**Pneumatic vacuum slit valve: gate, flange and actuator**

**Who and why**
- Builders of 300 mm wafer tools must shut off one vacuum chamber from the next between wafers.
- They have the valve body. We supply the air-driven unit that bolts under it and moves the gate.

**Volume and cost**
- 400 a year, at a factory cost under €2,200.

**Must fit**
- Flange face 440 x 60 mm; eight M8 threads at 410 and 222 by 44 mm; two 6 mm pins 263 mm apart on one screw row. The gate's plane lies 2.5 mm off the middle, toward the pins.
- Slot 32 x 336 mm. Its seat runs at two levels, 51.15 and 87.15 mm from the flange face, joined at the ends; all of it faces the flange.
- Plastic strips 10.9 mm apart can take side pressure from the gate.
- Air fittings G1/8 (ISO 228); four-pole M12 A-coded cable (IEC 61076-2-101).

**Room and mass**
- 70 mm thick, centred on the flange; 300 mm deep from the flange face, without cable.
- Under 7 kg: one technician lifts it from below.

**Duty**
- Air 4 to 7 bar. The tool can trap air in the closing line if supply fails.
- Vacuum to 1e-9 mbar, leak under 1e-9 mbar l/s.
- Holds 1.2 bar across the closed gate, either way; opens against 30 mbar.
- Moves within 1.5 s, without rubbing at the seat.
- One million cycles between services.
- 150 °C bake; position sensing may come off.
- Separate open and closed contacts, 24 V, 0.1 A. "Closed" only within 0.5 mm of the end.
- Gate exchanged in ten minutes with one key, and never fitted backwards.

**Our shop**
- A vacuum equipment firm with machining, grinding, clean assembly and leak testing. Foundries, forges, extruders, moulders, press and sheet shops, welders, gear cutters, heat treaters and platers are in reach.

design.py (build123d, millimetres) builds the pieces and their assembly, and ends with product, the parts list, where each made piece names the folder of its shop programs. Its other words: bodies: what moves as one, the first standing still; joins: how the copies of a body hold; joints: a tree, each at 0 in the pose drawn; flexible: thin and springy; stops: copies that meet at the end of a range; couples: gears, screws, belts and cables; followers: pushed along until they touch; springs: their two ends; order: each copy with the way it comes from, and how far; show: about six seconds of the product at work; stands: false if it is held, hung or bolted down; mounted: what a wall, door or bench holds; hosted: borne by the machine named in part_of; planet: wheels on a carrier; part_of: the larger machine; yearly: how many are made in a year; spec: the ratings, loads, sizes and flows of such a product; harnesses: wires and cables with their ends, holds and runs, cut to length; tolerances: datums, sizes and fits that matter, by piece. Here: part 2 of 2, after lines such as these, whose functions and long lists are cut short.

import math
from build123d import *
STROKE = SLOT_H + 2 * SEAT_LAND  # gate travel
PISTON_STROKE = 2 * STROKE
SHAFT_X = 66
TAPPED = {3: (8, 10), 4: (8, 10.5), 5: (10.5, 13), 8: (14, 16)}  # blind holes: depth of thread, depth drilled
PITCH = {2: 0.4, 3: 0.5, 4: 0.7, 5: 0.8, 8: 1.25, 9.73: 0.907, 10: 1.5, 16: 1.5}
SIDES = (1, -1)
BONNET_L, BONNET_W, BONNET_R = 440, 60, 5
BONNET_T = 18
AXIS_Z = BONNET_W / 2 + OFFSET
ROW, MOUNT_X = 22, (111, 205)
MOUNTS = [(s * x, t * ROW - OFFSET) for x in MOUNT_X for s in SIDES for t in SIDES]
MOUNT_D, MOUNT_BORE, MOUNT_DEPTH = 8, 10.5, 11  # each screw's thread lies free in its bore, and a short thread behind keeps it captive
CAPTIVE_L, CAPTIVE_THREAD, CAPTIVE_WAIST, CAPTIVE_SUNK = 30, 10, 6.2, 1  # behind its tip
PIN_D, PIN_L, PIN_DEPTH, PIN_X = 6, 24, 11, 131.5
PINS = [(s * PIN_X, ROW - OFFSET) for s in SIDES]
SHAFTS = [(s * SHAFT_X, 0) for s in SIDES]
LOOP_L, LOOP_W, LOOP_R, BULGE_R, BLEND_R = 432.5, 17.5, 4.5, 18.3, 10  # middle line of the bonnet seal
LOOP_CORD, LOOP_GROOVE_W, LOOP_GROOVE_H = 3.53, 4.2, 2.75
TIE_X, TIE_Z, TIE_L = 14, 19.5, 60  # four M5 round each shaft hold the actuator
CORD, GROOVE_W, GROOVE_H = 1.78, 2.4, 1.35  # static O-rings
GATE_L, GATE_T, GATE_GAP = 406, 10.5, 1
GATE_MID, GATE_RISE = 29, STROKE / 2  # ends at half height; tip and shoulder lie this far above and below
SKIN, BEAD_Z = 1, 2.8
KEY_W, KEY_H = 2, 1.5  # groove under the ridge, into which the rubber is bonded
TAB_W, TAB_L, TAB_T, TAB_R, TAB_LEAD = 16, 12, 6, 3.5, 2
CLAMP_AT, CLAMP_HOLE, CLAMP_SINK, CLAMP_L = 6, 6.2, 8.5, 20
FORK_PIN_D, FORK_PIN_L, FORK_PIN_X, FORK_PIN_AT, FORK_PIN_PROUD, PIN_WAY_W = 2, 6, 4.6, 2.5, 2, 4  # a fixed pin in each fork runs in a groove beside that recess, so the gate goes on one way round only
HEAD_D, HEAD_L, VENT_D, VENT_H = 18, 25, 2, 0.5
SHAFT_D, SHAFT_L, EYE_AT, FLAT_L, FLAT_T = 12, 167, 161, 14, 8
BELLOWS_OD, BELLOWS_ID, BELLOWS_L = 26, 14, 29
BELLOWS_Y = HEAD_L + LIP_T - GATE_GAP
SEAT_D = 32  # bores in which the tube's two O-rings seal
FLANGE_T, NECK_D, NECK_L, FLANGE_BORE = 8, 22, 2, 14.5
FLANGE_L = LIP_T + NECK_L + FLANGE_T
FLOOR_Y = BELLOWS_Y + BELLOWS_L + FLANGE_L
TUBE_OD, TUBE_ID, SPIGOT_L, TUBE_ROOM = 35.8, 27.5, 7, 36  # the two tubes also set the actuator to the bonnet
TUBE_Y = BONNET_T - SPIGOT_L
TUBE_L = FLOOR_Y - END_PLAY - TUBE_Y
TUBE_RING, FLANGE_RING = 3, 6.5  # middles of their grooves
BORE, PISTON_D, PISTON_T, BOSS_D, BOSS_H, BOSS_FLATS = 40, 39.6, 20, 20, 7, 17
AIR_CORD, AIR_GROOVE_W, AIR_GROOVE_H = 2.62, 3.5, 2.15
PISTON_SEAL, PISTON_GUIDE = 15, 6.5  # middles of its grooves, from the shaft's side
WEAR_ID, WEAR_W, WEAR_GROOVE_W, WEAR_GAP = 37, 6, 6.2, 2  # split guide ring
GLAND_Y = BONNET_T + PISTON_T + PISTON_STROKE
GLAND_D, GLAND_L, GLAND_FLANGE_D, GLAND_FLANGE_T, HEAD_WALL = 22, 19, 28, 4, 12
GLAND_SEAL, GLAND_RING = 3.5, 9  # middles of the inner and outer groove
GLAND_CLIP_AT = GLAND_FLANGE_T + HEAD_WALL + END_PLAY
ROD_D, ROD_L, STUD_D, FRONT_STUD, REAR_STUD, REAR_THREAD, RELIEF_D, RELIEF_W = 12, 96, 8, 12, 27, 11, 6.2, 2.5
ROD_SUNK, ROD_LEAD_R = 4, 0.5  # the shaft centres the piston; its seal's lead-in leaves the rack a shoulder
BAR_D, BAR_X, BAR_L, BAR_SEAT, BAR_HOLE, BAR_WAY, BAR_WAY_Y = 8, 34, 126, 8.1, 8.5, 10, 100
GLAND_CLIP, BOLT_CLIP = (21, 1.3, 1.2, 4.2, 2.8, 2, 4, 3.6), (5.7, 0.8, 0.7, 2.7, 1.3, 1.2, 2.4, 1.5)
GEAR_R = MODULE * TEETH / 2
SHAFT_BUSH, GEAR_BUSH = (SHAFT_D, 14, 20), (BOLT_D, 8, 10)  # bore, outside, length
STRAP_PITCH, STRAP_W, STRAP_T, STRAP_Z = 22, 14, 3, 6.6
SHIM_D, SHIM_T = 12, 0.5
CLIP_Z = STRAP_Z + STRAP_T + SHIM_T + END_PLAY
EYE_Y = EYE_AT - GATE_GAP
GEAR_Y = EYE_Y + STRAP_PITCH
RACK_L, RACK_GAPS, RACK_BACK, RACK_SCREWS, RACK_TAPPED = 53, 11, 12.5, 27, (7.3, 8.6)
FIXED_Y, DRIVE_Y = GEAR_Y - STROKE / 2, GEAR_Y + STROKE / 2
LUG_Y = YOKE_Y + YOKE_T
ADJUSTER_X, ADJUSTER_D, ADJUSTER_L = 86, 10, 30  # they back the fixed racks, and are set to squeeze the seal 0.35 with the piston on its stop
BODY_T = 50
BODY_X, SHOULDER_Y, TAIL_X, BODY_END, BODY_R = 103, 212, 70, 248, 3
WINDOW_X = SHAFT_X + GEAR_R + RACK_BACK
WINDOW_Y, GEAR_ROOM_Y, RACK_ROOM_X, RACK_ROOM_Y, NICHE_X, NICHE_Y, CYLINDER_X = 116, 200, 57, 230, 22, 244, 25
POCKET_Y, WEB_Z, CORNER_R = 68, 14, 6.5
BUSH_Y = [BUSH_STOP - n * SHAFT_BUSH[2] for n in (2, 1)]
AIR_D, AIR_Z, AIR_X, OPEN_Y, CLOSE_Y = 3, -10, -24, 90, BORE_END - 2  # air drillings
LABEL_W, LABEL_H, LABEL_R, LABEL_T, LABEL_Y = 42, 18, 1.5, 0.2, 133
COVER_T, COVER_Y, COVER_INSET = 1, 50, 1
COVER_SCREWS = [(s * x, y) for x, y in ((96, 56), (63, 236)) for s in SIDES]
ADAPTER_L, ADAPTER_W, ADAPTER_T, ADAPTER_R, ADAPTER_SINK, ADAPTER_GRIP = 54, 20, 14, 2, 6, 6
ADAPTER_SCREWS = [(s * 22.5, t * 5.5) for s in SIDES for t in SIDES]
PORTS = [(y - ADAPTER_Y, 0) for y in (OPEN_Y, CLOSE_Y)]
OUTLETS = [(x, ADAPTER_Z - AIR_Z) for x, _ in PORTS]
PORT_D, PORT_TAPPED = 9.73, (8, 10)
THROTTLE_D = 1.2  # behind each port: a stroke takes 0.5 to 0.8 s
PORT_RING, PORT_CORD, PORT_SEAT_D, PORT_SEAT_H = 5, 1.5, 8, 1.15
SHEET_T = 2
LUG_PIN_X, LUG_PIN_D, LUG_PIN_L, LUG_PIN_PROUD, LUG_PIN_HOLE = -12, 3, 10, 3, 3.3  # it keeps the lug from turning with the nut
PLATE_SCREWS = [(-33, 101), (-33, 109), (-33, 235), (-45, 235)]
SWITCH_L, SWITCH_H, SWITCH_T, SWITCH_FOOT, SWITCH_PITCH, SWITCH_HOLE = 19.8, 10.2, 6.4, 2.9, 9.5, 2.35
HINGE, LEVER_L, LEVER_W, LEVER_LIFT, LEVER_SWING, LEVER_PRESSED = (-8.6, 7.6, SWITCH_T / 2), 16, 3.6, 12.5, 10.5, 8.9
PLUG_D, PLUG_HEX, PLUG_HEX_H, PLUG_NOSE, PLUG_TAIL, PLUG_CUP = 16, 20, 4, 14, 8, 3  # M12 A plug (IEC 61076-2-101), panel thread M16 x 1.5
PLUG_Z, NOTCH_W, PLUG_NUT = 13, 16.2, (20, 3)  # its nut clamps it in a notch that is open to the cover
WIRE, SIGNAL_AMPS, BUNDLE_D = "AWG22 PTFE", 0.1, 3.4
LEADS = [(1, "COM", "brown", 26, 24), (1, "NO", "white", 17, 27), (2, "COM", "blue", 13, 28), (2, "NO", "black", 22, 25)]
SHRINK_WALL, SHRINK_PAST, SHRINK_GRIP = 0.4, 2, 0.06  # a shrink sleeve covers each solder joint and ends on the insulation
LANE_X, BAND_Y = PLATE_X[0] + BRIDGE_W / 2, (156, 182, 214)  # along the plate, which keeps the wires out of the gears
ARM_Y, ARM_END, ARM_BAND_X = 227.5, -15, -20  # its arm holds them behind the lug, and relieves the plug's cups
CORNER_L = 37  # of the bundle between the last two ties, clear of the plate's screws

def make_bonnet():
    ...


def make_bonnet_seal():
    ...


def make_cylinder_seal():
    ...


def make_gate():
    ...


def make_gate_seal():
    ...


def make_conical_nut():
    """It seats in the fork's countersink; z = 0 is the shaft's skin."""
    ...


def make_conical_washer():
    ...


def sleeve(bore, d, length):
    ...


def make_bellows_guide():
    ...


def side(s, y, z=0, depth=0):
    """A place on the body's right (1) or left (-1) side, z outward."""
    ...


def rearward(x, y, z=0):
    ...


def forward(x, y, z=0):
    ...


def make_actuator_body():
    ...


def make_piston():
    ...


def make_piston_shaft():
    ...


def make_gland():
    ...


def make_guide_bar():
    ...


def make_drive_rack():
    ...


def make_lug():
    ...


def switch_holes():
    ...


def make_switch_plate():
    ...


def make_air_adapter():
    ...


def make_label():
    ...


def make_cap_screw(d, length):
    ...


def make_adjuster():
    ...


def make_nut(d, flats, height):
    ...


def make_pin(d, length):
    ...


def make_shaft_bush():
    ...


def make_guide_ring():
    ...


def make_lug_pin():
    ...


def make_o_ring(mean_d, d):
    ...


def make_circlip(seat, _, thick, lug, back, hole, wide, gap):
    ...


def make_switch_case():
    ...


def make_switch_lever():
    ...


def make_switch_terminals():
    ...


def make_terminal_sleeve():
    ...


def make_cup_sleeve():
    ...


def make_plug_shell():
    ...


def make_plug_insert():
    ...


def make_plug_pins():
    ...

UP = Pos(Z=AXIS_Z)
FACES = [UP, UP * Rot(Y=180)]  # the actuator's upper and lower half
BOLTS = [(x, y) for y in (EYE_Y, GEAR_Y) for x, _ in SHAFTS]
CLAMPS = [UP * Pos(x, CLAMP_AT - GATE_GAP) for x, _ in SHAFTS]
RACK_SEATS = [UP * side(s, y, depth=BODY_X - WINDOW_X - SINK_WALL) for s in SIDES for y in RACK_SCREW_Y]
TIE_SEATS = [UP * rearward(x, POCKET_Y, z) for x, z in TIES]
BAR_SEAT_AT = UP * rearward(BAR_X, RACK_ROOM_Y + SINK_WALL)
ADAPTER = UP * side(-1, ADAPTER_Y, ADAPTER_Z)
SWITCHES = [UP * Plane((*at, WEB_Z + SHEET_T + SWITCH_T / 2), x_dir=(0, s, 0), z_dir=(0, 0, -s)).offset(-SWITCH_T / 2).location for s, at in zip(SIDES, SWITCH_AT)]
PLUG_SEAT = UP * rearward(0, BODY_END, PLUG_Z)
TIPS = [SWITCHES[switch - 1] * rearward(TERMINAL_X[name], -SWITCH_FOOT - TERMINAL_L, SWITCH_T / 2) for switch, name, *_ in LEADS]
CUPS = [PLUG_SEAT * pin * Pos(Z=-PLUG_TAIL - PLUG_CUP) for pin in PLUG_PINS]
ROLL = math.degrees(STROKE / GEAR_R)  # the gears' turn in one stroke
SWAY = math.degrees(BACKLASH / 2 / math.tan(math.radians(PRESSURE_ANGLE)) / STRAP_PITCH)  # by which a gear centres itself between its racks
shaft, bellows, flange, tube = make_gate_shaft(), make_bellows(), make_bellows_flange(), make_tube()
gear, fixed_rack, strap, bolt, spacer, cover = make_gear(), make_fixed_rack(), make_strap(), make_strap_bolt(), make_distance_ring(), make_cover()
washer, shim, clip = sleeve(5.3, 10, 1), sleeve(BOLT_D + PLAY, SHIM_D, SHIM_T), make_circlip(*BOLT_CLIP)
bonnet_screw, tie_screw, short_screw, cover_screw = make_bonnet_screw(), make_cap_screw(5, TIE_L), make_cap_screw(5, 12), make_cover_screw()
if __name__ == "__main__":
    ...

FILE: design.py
    tube_ring, lever = make_o_ring(SEAT_D - GROOVE_H, CORD), make_switch_lever()
    gate_place = UP * Pos(Y=-GATE_GAP) * Rot(Z=180)
    assembly = Compound(children=[
        UP * forward(0, 0) * make_bonnet(),  # Bonnet-1
        UP * forward(0, LOOP_GROOVE_H - LOOP_CORD / 2) * make_bonnet_seal(),  # Bonnet seal-1
        *[UP * rearward(x, CAPTIVE_SUNK + CAPTIVE_L, z) * bonnet_screw for x, z in MOUNTS],  # Bonnet screw
        *[UP * forward(x, PIN_DEPTH, z) * make_pin(PIN_D, PIN_L) for x, z in PINS],  # Locating pin
        gate_place * make_gate(),  # Gate-1
        gate_place * make_gate_seal(),  # Gate seal-1
        *[p * Pos(Z=HEAD_D / 2) * make_conical_nut() for p in CLAMPS],  # Conical nut
        *[p * Rot(X=180) * Pos(Z=HEAD_D / 2) * make_conical_washer() for p in CLAMPS],  # Conical washer
        *[p * Rot(X=180) * Pos(Z=HEAD_D / 2) * make_cap_screw(4, CLAMP_L) for p in CLAMPS],  # Gate screw
        *[UP * rearward(x, -GATE_GAP) * shaft for x, _ in SHAFTS],  # Gate shaft
        *[UP * Pos(x + FORK_PIN_X, FORK_PIN_AT - GATE_GAP, TAB_T / 2 - FORK_PIN_PROUD) * make_pin(FORK_PIN_D, FORK_PIN_L) for x, _ in SHAFTS],  # Fork pin
        *[UP * rearward(x, BELLOWS_Y) * bellows for x, _ in SHAFTS],  # Bellows
        *[UP * rearward(x, BELLOWS_Y) * make_bellows_guide() for x, _ in SHAFTS],  # Bellows guide
        *[UP * rearward(x, FLOOR_Y - FLANGE_L) * flange for x, _ in SHAFTS],  # Bellows flange
        *[UP * rearward(x, TUBE_Y) * tube for x, _ in SHAFTS],  # Tube
        *[UP * rearward(x, y) * tube_ring for y in (TUBE_Y + TUBE_RING, FLOOR_Y - FLANGE_L + FLANGE_RING) for x, _ in SHAFTS],  # Tube O-ring
        UP * make_actuator_body(),  # Actuator body-1
        *[UP * rearward(x, y) * make_shaft_bush() for y in BUSH_Y for x, _ in SHAFTS],  # Shaft bush
        *[p * washer for p in (*TIE_SEATS, *RACK_SEATS, BAR_SEAT_AT)],  # Washer
        *[p * Pos(Z=1) * tie_screw for p in TIE_SEATS],  # Actuator screw
        UP * forward(0, BONNET_T - GROOVE_H / 2) * make_cylinder_seal(),  # Cylinder O-ring-1
        UP * rearward(0, GLAND_Y) * make_piston(),  # Piston-1
        UP * rearward(0, GLAND_Y - PISTON_SEAL) * make_o_ring(BORE - AIR_GROOVE_H, AIR_CORD),  # Piston O-ring-1
        UP * rearward(0, GLAND_Y - PISTON_GUIDE - WEAR_W / 2) * make_guide_ring(),  # Piston guide ring-1
        UP * rearward(0, GLAND_Y - ROD_SUNK) * make_piston_shaft(),  # Piston shaft-1
        UP * rearward(0, GLAND_Y) * make_gland(),  # Gland-1
        UP * rearward(0, GLAND_Y + GLAND_SEAL) * make_o_ring(ROD_D + AIR_GROOVE_H, AIR_CORD),  # Shaft O-ring-1
        UP * rearward(0, GLAND_Y + GLAND_RING) * make_o_ring(GLAND_D - GROOVE_H, CORD),  # Gland O-ring-1
        UP * rearward(0, GLAND_Y + GLAND_CLIP_AT) * make_circlip(*GLAND_CLIP),  # Gland circlip-1
        UP * Pos(Y=DRIVE_Y) * make_drive_rack(),  # Drive rack-1
        UP * forward(0, LUG_Y) * make_lug(),  # Lug-1
        UP * forward(LUG_PIN_X, LUG_Y + LUG_PIN_PROUD) * make_lug_pin(),  # Lug pin-1
        UP * rearward(0, LUG_Y + SHEET_T) * make_nut(STUD_D, 13, 6.8),  # Rack nut, thread lock-1
        UP * rearward(BAR_X, RACK_ROOM_Y) * make_guide_bar(),  # Guide bar-1
        BAR_SEAT_AT * Pos(Z=1) * short_screw,  # Bar screw, thread lock-1
        *[p * Pos(-SHAFT_X - GEAR_R, FIXED_Y) * fixed_rack for p in reversed(FACES)],  # Fixed rack
        *[p * Pos(Z=1) * short_screw for p in RACK_SEATS],  # Rack screw, thread lock
        *[UP * rearward(s * ADJUSTER_X, FIXED_Y + RACK_L / 2 + ADJUSTER_L) * make_adjuster() for s in SIDES],  # Adjuster
        *[UP * rearward(s * ADJUSTER_X, SHOULDER_Y) * make_nut(ADJUSTER_D, 16, 5) for s in SIDES],  # Lock nut
        *[UP * Pos(s * SHAFT_X, GEAR_Y) * Rot(Z=-s * ROLL / 2) * gear for s in SIDES],  # Gear
        *[UP * Pos(x, GEAR_Y, -GEAR_BUSH[2] / 2) * sleeve(*GEAR_BUSH) for x, _ in SHAFTS],  # Gear bush
        *[Pos(x, EYE_Y + STRAP_PITCH / 2) * p * Pos(Z=STRAP_Z) * strap for p in FACES for x, _ in SHAFTS],  # Strap
        *[UP * Pos(x, y) * bolt for x, y in BOLTS],  # Strap bolt
        *[Pos(x, EYE_Y) * p * Pos(Z=FLAT_T / 2) * spacer for p in FACES for x, _ in SHAFTS],  # Distance ring
        *[Pos(x, GEAR_Y) * p * Pos(Z=STRAP_Z - SHIM_T) * shim for p in FACES for x, _ in SHAFTS],  # Shim
        *[Pos(x, y) * p * Pos(Z=STRAP_Z + STRAP_T) * shim for p in FACES for x, y in BOLTS],  # Shim
        *[Pos(x, y) * p * Pos(Z=CLIP_Z) * clip for p in FACES for x, y in BOLTS],  # Bolt circlip
        UP * Pos(Z=WEB_Z) * make_switch_plate(),  # Switch plate-1
        *[UP * Pos(x, y, WEB_Z + SHEET_T) * make_cap_screw(3, 8) for x, y in PLATE_SCREWS],  # Plate screw, thread lock
        *[p * make_switch_case() for p in SWITCHES],  # Switch case
        *[p * make_switch_terminals() for p in SWITCHES],  # Switch terminals
        SWITCHES[0] * Pos(HINGE) * Rot(Z=-LEVER_PRESSED) * Pos(HINGE).inverse() * lever,  # Switch lever-1
        SWITCHES[1] * lever,  # Switch lever-2
        *[UP * Pos(x, y, WEB_Z + SHEET_T + SWITCH_T) * make_cap_screw(2, 10) for x, y in switch_holes()],  # Switch screw, thread lock
        PLUG_SEAT * make_plug_shell(),  # Plug shell-1
        PLUG_SEAT * make_plug_insert(),  # Plug insert-1
        PLUG_SEAT * make_plug_pins(),  # Plug pins-1
        UP * forward(0, NICHE_Y, PLUG_Z) * make_nut(PLUG_D, *PLUG_NUT),  # Plug nut-1
        *[p * Pos(Z=-SHRINK_PAST) * make_terminal_sleeve() for p in TIPS],  # Terminal shrink sleeve
        *[p * Pos(Z=-SHRINK_PAST) * make_cup_sleeve() for p in CUPS],  # Cup shrink sleeve
        ADAPTER * make_air_adapter(),  # Air adapter-1
        *[ADAPTER * Pos(x, y, PORT_SEAT_H / 2) * make_o_ring(PORT_RING + PORT_CORD, PORT_CORD) for x, y in OUTLETS],  # Port O-ring
        *[ADAPTER * Pos(x, y, ADAPTER_GRIP) * make_cap_screw(3, 12) for x, y in ADAPTER_SCREWS],  # Adapter screw
        *[p * Pos(Z=BODY_T / 2) * cover for p in FACES],  # Cover
        *[p * Pos(x, y, BODY_T / 2 + COVER_T) * cover_screw for p in FACES for x, y in COVER_SCREWS],  # Cover screw
        UP * side(1, LABEL_Y) * make_label(),  # Label-1
    ])


def copies(name, first, last=None):
    return [f"{name}-{n}" for n in range(first, (last or first) + 1)]


def made(name, material, finish, **more):
    return {name: {"folder": name.lower().replace(" ", "_"), "material": material, "finish": finish, **more}}


def o_ring(size):
    return {"bought": f"O-ring {size}, FKM 75", "material": "rubber FKM", "finish": "black rubber"}


def stainless(size):
    return {"bought": size, "material": "stainless steel 304", "finish": "stainless steel"}


def thread(male, d, z0, z1, x=0, y=0):
    return {"male": male, "d": d, "pitch": PITCH[d], "from": [x, y, z0], "to": [x, y, z1]}


def put(way, travel, *names):
    return {"put": list(names), "from": way, "travel": travel}


def point(place, *at):
    return list((place * Pos(*at)).position)


def solder(copy, pin, place, out):
    at = list(place.position)
    return {"on": copy, "by": "solder", "at": at, "out": out, "pins": {pin: at}}


def tie(x, y, along):
    return {"tie": "Switch plate-1", "at": point(UP, x, y, WEB_Z + SHEET_T + BUNDLE_D / 2), "along": along}


def indicator_harness():
    """Pins 1 and 2 are joined when the gate is open, 3 and 4 when it is closed."""
    ends, wires = {}, []
    holds = {**{f"t{n}": tie(LANE_X, y, REAR) for n, y in enumerate(BAND_Y, 1)}, "t4": tie(ARM_BAND_X, ARM_Y, RIGHT)}
    runs = [{"via": ["t1", BAND_Y[1] - BAND_Y[0], "t2"], "cover": "sleeve"}, ["t2", BAND_Y[2] - BAND_Y[1], "t3"], {"via": ["t3", CORNER_L, "t4"], "cover": "sleeve"}]
    for n, ((switch, name, colour, at_switch, at_plug), tip, cup) in enumerate(zip(LEADS, TIPS, CUPS), 1):
        signal, first_tie = {1: ("open", "t3"), 2: ("closed", "t1")}[switch]
        terminal, pin = f"{signal} {name}", f"plug cup {n}"
        ends[terminal], ends[pin] = solder(f"Switch terminals-{switch}", name, tip, LEFT), solder("Plug pins-1", str(n), cup, FRONT)
        runs += [[terminal, at_switch, first_tie], ["t4", at_plug, pin]]  # the bow before the plug takes up the plate's setting
        wires.append([f"{signal.upper()}_{name}", f"{terminal}.{name}", f"{pin}.{n}", f"{WIRE} {colour}", SIGNAL_AMPS])
    return {"name": "Position indicator", "after": "@plug", "ends": ends, "holds": holds, "runs": runs, "wires": wires}


def bellows_unit(n):
    return {"group": f"bellows {n}", "steps": [
        {"group": f"weldment {n}", "steps": [{"put": [f"Gate shaft-{n}"]}, put(ABOVE, 10, f"Fork pin-{n}"), put(REAR, 150, f"Bellows-{n}"), put(REAR, 120, f"Bellows flange-{n}")]},
        {"put": [f"@weldment {n}"]}, put(REAR, 150, f"Bellows guide-{n}"), put(REAR, 120, f"Tube O-ring-{n + 2}"),
        put(FRONT, 75, f"Tube-{n}"), put(FRONT, 30, f"Tube O-ring-{n}")]}


FRONT, REAR, ABOVE, BELOW, RIGHT, LEFT = [0, -1, 0], [0, 1, 0], [0, 0, 1], [0, 0, -1], [1, 0, 0], [-1, 0, 0]
ALUMINIUM = "aluminium 6061-T6"
SWITCH = "subminiature microswitch with lever, roller, 20 x 10, 5 A, solder"
PLUG = "circular connector M12 A, 4 pins, male, panel thread M16 x 1.5, 250 V, 4 A"
BUSH = {"material": "mild steel strip with sintered bronze and PTFE lining", "finish": "tin-plated steel"}
CIRCLIP = {"material": "spring steel", "finish": "blackened spring steel", "flexible": True}
SHRINK = {"material": "polyolefin", "finish": "black plastic", "flexible": True}
IN_VACUUM = ["Bonnet-1", "Bonnet seal-1", "Gate-1", "Gate seal-1", *copies("Tube O-ring", 1, 4),
             *[f"{name}-{n}" for name in ("Gate shaft", "Bellows", "Bellows flange", "Tube", "Fork pin", "Gate screw", "Conical nut", "Conical washer") for n in (1, 2)]]
AIR_BAR = (4, 7)
PULL = [round(bar / 10 * math.pi / 4 * (BORE**2 - ROD_D**2)) for bar in AIR_BAR]  # the piston's closing force, N

product = {
    "name": "Pneumatic vacuum slit valve",
    "yearly": 400,
    "part_of": "wafer transfer chamber with its valve body",
    "stands": False,
    "mounted": ["Bonnet-1"],
    "pieces": {
        **made("Bonnet", ALUMINIUM, "aluminium"),
        **made("Gate", ALUMINIUM, "polished aluminium"),
        **made("Gate seal", "rubber FKM", "#e3dcb0 rubber"),
        **made("Gate shaft", "stainless steel 316L", "stainless steel"),
        **made("Conical nut", "stainless steel 316L", "silver-plated"),
        **made("Conical washer", "stainless steel 316L", "stainless steel"),
        **made("Bellows", "stainless steel 17-4PH", "stainless steel"),
        **made("Bellows guide", "PEEK", "#b9a88a plastic"),
        **made("Bellows flange", "stainless steel 316L", "stainless steel"),
        **made("Tube", "stainless steel 316L", "stainless steel"),
        **made("Actuator body", ALUMINIUM, "#24211f anodised aluminium"),
        **made("Piston", ALUMINIUM, "anodised aluminium", threads=[thread(False, STUD_D, -ROD_SUNK, -ROD_SUNK - TAPPED[STUD_D][0])]),
        **made("Piston shaft", "stainless steel 303", "stainless steel",
               threads=[thread(True, STUD_D, -RELIEF_W, -FRONT_STUD), thread(True, STUD_D, ROD_L + REAR_STUD - REAR_THREAD, ROD_L + REAR_STUD)]),
        **made("Gland", "bronze CuSn12", "bronze"),
        **made("Guide bar", "stainless steel 303", "stainless steel"),
        **made("Drive rack", "alloy steel 42CrMo4", "steel"),
        **made("Fixed rack", "alloy steel 42CrMo4", "steel"),
        **made("Gear", "alloy steel 42CrMo4", "steel"),
        **made("Strap", "stainless steel 304", "stainless steel"),
        **made("Strap bolt", "stainless steel 420", "stainless steel"),
        **made("Distance ring", "stainless steel 303", "stainless steel"),
        **made("Lug", "stainless steel 304", "stainless steel"),
        **made("Switch plate", "stainless steel 304", "stainless steel"),
        **made("Air adapter", ALUMINIUM, "#24211f anodised aluminium", threads=[thread(False, PORT_D, ADAPTER_T, ADAPTER_T - PORT_TAPPED[0], *at) for at in PORTS]),
        **made("Cover", "aluminium 5052-H32", "#24211f anodised aluminium"),
        **made("Label", "PET", "#d08a10 plastic"),
        "Bonnet seal": o_ring("279 x 3.53"),
        "Tube O-ring": o_ring("28.3 x 1.78"),
        "Cylinder O-ring": o_ring("50.5 x 1.78"),
        "Piston O-ring": o_ring("34.6 x 2.62"),
        "Shaft O-ring": o_ring("11.9 x 2.62"),
        "Gland O-ring": o_ring("18.8 x 1.78"),
        "Port O-ring": o_ring("5 x 1.5"),
        "Bonnet screw": {**stainless("captive socket cap screw M8 x 30, waisted, A2"), "grams": 14, "hosted": True,
                         "threads": [thread(True, MOUNT_D, CAPTIVE_THREAD - CAPTIVE_L, -CAPTIVE_L)]},
        "Locating pin": stainless("ISO2338 6x24"),
        "Fork pin": stainless("ISO2338 2x6"),
        "Gate screw": stainless("ISO4762 M4x20"),
        "Actuator screw": stainless("ISO4762 M5x60"),
        "Rack screw, thread lock": stainless("ISO4762 M5x12"),
        "Bar screw, thread lock": stainless("ISO4762 M5x12"),
        "Adapter screw": stainless("ISO4762 M3x12"),
        "Plate screw, thread lock": stainless("ISO4762 M3x8"),
        "Switch screw, thread lock": stainless("ISO4762 M2x10"),
        "Cover screw": stainless("ISO7380 M4x6"),
        "Adjuster": stainless("ISO4026 M10x30"),
        "Lock nut": stainless("ISO4035 M10"),
        "Rack nut, thread lock": stainless("ISO4032 M8"),
        "Washer": stainless("ISO7089 M5"),
        "Shim": {"bought": "shim ring 6 x 12 x 0.5, steel, DIN 988", "material": "steel strip, cold rolled", "finish": "steel", "grams": 0.33},
        "Shaft bush": {"bought": "wrapped composite bush 12 x 14 x 20", "grams": 6.2, **BUSH},
        "Gear bush": {"bought": "wrapped composite bush 6 x 8 x 10", "grams": 1.7, **BUSH},
        "Piston guide ring": {"bought": "piston guide ring 40 x 37 x 6, split, carbon-filled PTFE", "material": "PTFE", "finish": "dark grey plastic", "grams": 2.2, "flexible": True},
        "Lug pin": {"bought": "slotted spring pin ISO 8752 3 x 10, heavy duty, 6.32 kN", "material": "spring steel", "finish": "oiled spring steel", "grams": 0.33, "flexible": True},
        "Bolt circlip": {"bought": "shaft circlip DIN 471 6 x 0.7, groove 5.7 x 0.8", "grams": 0.14, **CIRCLIP},
        "Gland circlip": {"bought": "shaft circlip DIN 471 22 x 1.2, groove 21 x 1.3", "grams": 1.5, **CIRCLIP},
        "Switch case": {"bought": SWITCH, "material": "pbt", "finish": "black plastic", "grams": 1.3},
        "Switch lever": {"bought": SWITCH, "material": "stainless steel 301", "finish": "stainless steel", "grams": 0.25},
        "Switch terminals": {"bought": SWITCH, "material": "brass", "finish": "silver-plated", "grams": 0.28},
        "Terminal shrink sleeve": {"bought": "heat-shrink sleeve 3 / 1, thin wall, 135 C", "grams": 0.04, **SHRINK},
        "Cup shrink sleeve": {"bought": "heat-shrink sleeve 2.4 / 1.2, thin wall, 135 C", "grams": 0.02, **SHRINK},
        "Plug shell": {"bought": PLUG, "material": "brass, nickel plated", "finish": "nickel", "grams": 24, "threads": [thread(True, PLUG_D, 0, -PLUG_TAIL)]},
        "Plug insert": {"bought": PLUG, "material": "pa66", "finish": "black plastic", "grams": 0.8},
        "Plug pins": {"bought": PLUG, "material": "brass, gold plated", "finish": "gold", "grams": 0.6},
        "Plug nut": {"bought": "panel nut M16 x 1.5, 20 across flats x 3", "material": "brass, nickel plated", "finish": "nickel", "grams": 3.5,
                     "threads": [thread(False, PLUG_D, 0, PLUG_NUT[1])]},
    },
    "bodies": {
        "frame": ["Bonnet-1"],
        "piston": ["Piston-1", "Piston O-ring-1", "Piston guide ring-1", "Piston shaft-1", "Drive rack-1", "Lug-1", "Lug pin-1", "Rack nut, thread lock-1"],
        "gate": ["Gate-1", "Gate seal-1", *copies("Distance ring", 1, 4),
                 *[c for name in ("Gate shaft", "Fork pin", "Bellows guide", "Gate screw", "Conical nut", "Conical washer") for c in copies(name, 1, 2)]],
        **{f"link {n}": [c for name, count in (("Strap", 4), ("Strap bolt", 4), ("Shim", 12), ("Bolt circlip", 8)) for c in copies(name, n, count)[::2]] for n in (1, 2)},
        "gear 1": ["Gear-1", "Gear bush-1"],
        "gear 2": ["Gear-2", "Gear bush-2"],
        "lever 1": ["Switch lever-1"],
        "lever 2": ["Switch lever-2"],
    },
    "joins": [
        ["Gate seal-1", "Gate-1", "overmould"],
        ["Bonnet seal-1", "Bonnet-1", "press"],  # stretched onto the groove's inner wall until the valve body shuts it in
        ["Plug insert-1", "Plug shell-1", "press"],
        ["Plug pins-1", "Plug insert-1", "press"],
        ["Lug pin-1", "Drive rack-1", "press"],
        *[join for n, (switch, *_) in enumerate(LEADS, 1) for join in (
            [f"Terminal shrink sleeve-{n}", f"Switch terminals-{switch}", "press"], [f"Cup shrink sleeve-{n}", "Plug pins-1", "press"])],  # shrunk on
        ["Label-1", "Actuator body-1", "glue"],
        *[[bush, "Actuator body-1", "press"] for bush in copies("Shaft bush", 1, 4)],
        *[join for n in (1, 2) for join in (
            [f"Locating pin-{n}", "Bonnet-1", "press"], [f"Fork pin-{n}", f"Gate shaft-{n}", "press"], [f"Gear bush-{n}", f"Gear-{n}", "press"], [f"Bellows guide-{n}", f"Gate shaft-{n}", "press"],
            [f"Bellows-{n}", f"Bellows flange-{n}", "weld"])],  # by laser; the other end is welded likewise to the gate shaft's lip
    ],
    "joints": [
        {"name": "piston", "type": "slide", "on": "frame", "moves": "piston", "at": [0, GLAND_Y, AXIS_Z], "axis": FRONT, "range": [0, PISTON_STROKE]},
        {"name": "gate", "type": "slide", "on": "frame", "moves": "gate", "at": [SHAFT_X, BUSH_Y[0], AXIS_Z], "axis": FRONT, "range": [0, STROKE]},
        *[{"name": f"link {n}", "type": "hinge", "on": "gate", "moves": f"link {n}", "at": [s * SHAFT_X, EYE_Y, AXIS_Z], "axis": ABOVE, "range": [-SWAY, SWAY]} for n, s in zip((1, 2), SIDES)],
        *[{"name": f"gear {n}", "type": "hinge", "on": f"link {n}", "moves": f"gear {n}", "at": [s * SHAFT_X, GEAR_Y, AXIS_Z], "axis": [0, 0, s]} for n, s in zip((1, 2), SIDES)],
        *[{"name": f"lever {n}", "type": "hinge", "on": "frame", "moves": f"lever {n}", "at": point(place, *HINGE), "axis": [0, 0, s], "range": [-pressed, LEVER_SWING - pressed]}
          for n, s, place, pressed in zip((1, 2), SIDES, SWITCHES, (LEVER_PRESSED, 0))],
    ],
    "stops": [{"joint": "piston", "at": 0, "between": ["Piston-1", "Gland-1"]},
              {"joint": "piston", "at": PISTON_STROKE, "between": ["Piston-1", "Bonnet-1"]}],  # the metal stop that limits the seal's squeeze
    "couples": [
        *[{"follows": f"gear {n}", "drive": "piston", "ratio": ROLL / PISTON_STROKE, "between": [f"Gear-{n}", "Drive rack-1"], "planet": True} for n in (1, 2)],
        {"follows": "gate", "drive": "gear 1", "ratio": STROKE / ROLL, "between": ["Fixed rack-1", "Gear-1"], "planet": True},  # gear 2 drives it alike
    ],
    "followers": [{"joint": f"lever {n}", "between": [f"Switch lever-{n}", "Lug-1"], "toward": -1} for n in (1, 2)],
    "springs": [{"copy": f"Bellows-{n}", "from": ["gate", [x, BELLOWS_Y, AXIS_Z]], "to": ["frame", [x, BELLOWS_Y + BELLOWS_L, AXIS_Z]]} for n, (x, _) in zip((1, 2), SHAFTS)],
    "harnesses": [indicator_harness()],
    "order": [
        {"put": ["Actuator body-1"]},
        put(FRONT, 100, *copies("Shaft bush", 3, 4)), put(FRONT, 80, *copies("Shaft bush", 1, 2)),
        {"group": "gland", "steps": [{"put": ["Gland-1"]}, put(FRONT, 10, "Shaft O-ring-1"), put(REAR, 15, "Gland O-ring-1")]},
        put(FRONT, 120, "@gland"),
        {"put": ["Gland circlip-1"], "path": [[0, 10, 0], [0, 0, 45]]},
        {"group": "rack", "steps": [{"put": ["Drive rack-1"]}, put(REAR, 15, "Lug pin-1")]}, put(ABOVE, 40, "@rack"),
        {"put": ["Lug-1"], "path": [[0, 4, 0], [0, 0, 40]]},
        {"group": "piston", "steps": [{"put": ["Piston-1"]}, put(REAR, 20, "Piston guide ring-1"), put(FRONT, 20, "Piston O-ring-1"),
                                      put(REAR, 20, "Piston shaft-1")]},  # screwed in with thread lock, to 8 N m
        put(FRONT, 220, "@piston"),
        put(FRONT, 220, "Guide bar-1"),
        put(REAR, 20, "Washer-13"),
        put(REAR, 30, "Bar screw, thread lock-1"),
        {"put": ["Rack nut, thread lock-1"], "path": [[0, 12, 0], [0, 0, 40]]},  # 8 N m
        bellows_unit(1), put(FRONT, 160, "@bellows 1"),
        bellows_unit(2), put(FRONT, 160, "@bellows 2"),
        put(ABOVE, 25, *copies("Conical nut", 1, 2)), put(BELOW, 25, *copies("Conical washer", 1, 2)), put(BELOW, 40, *copies("Gate screw", 1, 2)),
        {"group": "bonnet", "steps": [{"put": ["Bonnet-1"]}, put(FRONT, 15, *copies("Locating pin", 1, 2)), put(REAR, 20, *copies("Bonnet screw", 1, 8)),
                                      put(REAR, 5, "Cylinder O-ring-1")]},
        put(FRONT, 50, "@bonnet"),
        *[{"put": copies(name, 1, 8)[s < 0::2], "path": [[0, back, 0], [0, 0, s * 20]]} for name, back in (("Washer", 2), ("Actuator screw", TIE_L + 1)) for s in SIDES],
        put(ABOVE, 40, *copies("Fixed rack", 1, 2)),
        put(RIGHT, 10, *copies("Washer", 9, 10)), put(RIGHT, 20, *copies("Rack screw, thread lock", 1, 2)),
        put(LEFT, 10, *copies("Washer", 11, 12)), put(LEFT, 20, *copies("Rack screw, thread lock", 3, 4)),
        put(REAR, 60, *copies("Adjuster", 1, 2)), put(REAR, 40, *copies("Lock nut", 1, 2)),
        *[step for n in (1, 2) for step in ({"group": f"gear {n}", "steps": [{"put": [f"Gear-{n}"]}, put(ABOVE, 15, f"Gear bush-{n}")]}, put(ABOVE, 40, f"@gear {n}"))],
        put(ABOVE, 30, *copies("Distance ring", 1, 2), *copies("Shim", 1, 2)), put(ABOVE, 30, *copies("Strap", 1, 2)),
        put(ABOVE, 40, *copies("Strap bolt", 1, 4)), put(ABOVE, 20, *copies("Shim", 5, 8)), put(ABOVE, 20, *copies("Bolt circlip", 1, 4)),
        put(BELOW, 30, *copies("Distance ring", 3, 4), *copies("Shim", 3, 4)), put(BELOW, 30, *copies("Strap", 3, 4)),
        put(BELOW, 20, *copies("Shim", 9, 12)), put(BELOW, 20, *copies("Bolt circlip", 5, 8)),
        {"group": "plug", "steps": [{"put": ["Plug shell-1", "Plug insert-1", "Plug pins-1"]}, put(FRONT, 15, "Plug nut-1")]},
        {"group": "indicator", "steps": [
            {"put": ["Switch plate-1"]}, *[put(ABOVE, 20, f"Switch case-{n}", f"Switch lever-{n}", f"Switch terminals-{n}") for n in (1, 2)],
            put(ABOVE, 20, *copies("Switch screw, thread lock", 1, 4)),
            put(ABOVE, 30, "@plug"),  # held beside the plate in the bench jig, where the leads are soldered and tied
            put(LEFT, 7, *copies("Terminal shrink sleeve", 1, 4)), put(FRONT, 4, *copies("Cup shrink sleeve", 1, 4))]},
        put(ABOVE, 30, "@indicator"),  # the plug drops into its notch, and is held by its hexagon while its nut is tightened
        put(ABOVE, 20, *copies("Plate screw, thread lock", 1, 4)),
        {"group": "adapter", "steps": [{"put": ["Air adapter-1"]}, put(RIGHT, 5, *copies("Port O-ring", 1, 2))]},
        put(LEFT, 125, "@adapter"), put(LEFT, 125, *copies("Adapter screw", 1, 4)),
        put(ABOVE, 10, "Cover-1"), put(ABOVE, 15, *copies("Cover screw", 1, 4)),
        put(BELOW, 10, "Cover-2"), put(BELOW, 15, *copies("Cover screw", 5, 8)),
        put(RIGHT, 125, "Label-1"),
        put(FRONT, 20, "Bonnet seal-1"),
        {"group": "gate", "steps": [{"put": ["Gate-1"]}, put(FRONT, 50, "Gate seal-1")]},  # vulcanized on in its mould
        put(FRONT, 30, "@gate"),  # with the shafts run out and the gate screws one turn slack; they are then tightened to 1.6 N m
    ],
    "show": [{"move": {"piston": PISTON_STROKE}, "seconds": 1.4}, {"move": {"piston": 0}, "seconds": 1.4}] * 2,
    "tolerances": {
        "Bonnet": {"general": "ISO 2768-mK", "datums": [[SHAFT_X / 2, -ROW, 0], [SHAFT_X, SEAT_D / 2, -TUBE_Y - TUBE_RING]],
                   "features": [{"at": [SHAFT_X / 2, LOOP_W / 2, -LOOP_GROOVE_H], "place": 0.05, "ra": 0.8},
                                *[{"at": [x, SEAT_D / 2, -TUBE_Y - TUBE_RING], "size": "H8", "position": 0.05, "ra": 0.8} for x, _ in SHAFTS]]},
        "Actuator body": {"general": "ISO 2768-mK", "datums": [[WINDOW_X, BONNET_T, 0], [SHAFT_X, COVER_Y, TUBE_ROOM / 2]],
                          "features": [{"at": [0, COVER_Y, BORE / 2], "size": "H8", "ra": 0.4},
                                       *[{"at": [x, COVER_Y, TUBE_ROOM / 2], "size": "H8", "position": 0.05} for x, _ in SHAFTS],
                                       *[{"at": [x, BUSH_Y[1], SHAFT_BUSH[1] / 2], "size": "H7", "position": 0.05} for x, _ in SHAFTS]]},
        "Tube": {"general": "ISO 2768-fH", "datums": [[(SEAT_D + TUBE_OD) / 4, 0, SPIGOT_L], [TUBE_OD / 2, 0, TUBE_L / 2]],
                 "features": [{"at": [TUBE_OD / 2, 0, TUBE_L / 2], "size": "h8"}, {"at": [SEAT_D / 2, 0, TUBE_L - FLANGE_T / 2], "size": "H8", "ra": 0.8}]},
        "Gate": {"general": "ISO 2768-fH", "datums": [[0, 0, 0], [0, GATE_MID, -GATE_T / 2]],  # the mould sets the seal's crown from the same lower edge
                 "features": [{"at": [0, GATE_MID - s * GATE_RISE, s * (BEAD_Z - KEY_W)], "place": 0.03} for s in SIDES]},
    },
    "spec": {
        "size": [BONNET_L, None, None], "grams": 6100,
        "mates": [["Bonnet-1", "bonnet flange 440 x 60", [0, 0, AXIS_Z], FRONT], ["Gate seal-1", "maker's stepped seat round a slot 32 x 336"],
                  *[["Air adapter-1", "G1/8", point(ADAPTER, x, y, ADAPTER_T), LEFT] for x, y in PORTS]],
        "vacuum": IN_VACUUM, "mbar": 1e-9, "range_c": [10, 80], "bar": AIR_BAR[1], "wafer": 300, "volts": 24,
        "bake_c": 150,  # with the position indicator, which bears 80, lifted out
        "work": [{"drive": "piston", "by": "fluid", "out": "gate", "travel": STROKE, "newtons": 780, "rated": PULL[0]}],  # under vacuum, at the lowest air pressure
        "loads": [{"in": "Actuator body-1", "bar": AIR_BAR[1]}, {"on": "Gate-1", "newtons": 2 * PULL[1], "way": REAR}, {"joint": "piston", "newtons": PULL[1]},
                  {"on": "Gate-1", "newtons": 100, "way": ABOVE}],  # the shafts' share of 1.2 bar, up to the valve body's strips
        "flows": [{"of": "air", "bar": AIR_BAR[1], "bore": THROTTLE_D, "in": point(ADAPTER, *port, ADAPTER_T - 2), "out": [0, y, AXIS_Z + z]}
                  for port, y, z in zip(PORTS, (BONNET_T + PISTON_T, CLOSE_Y), (0, (BORE + GLAND_FLANGE_D) / 4))],
    },
}
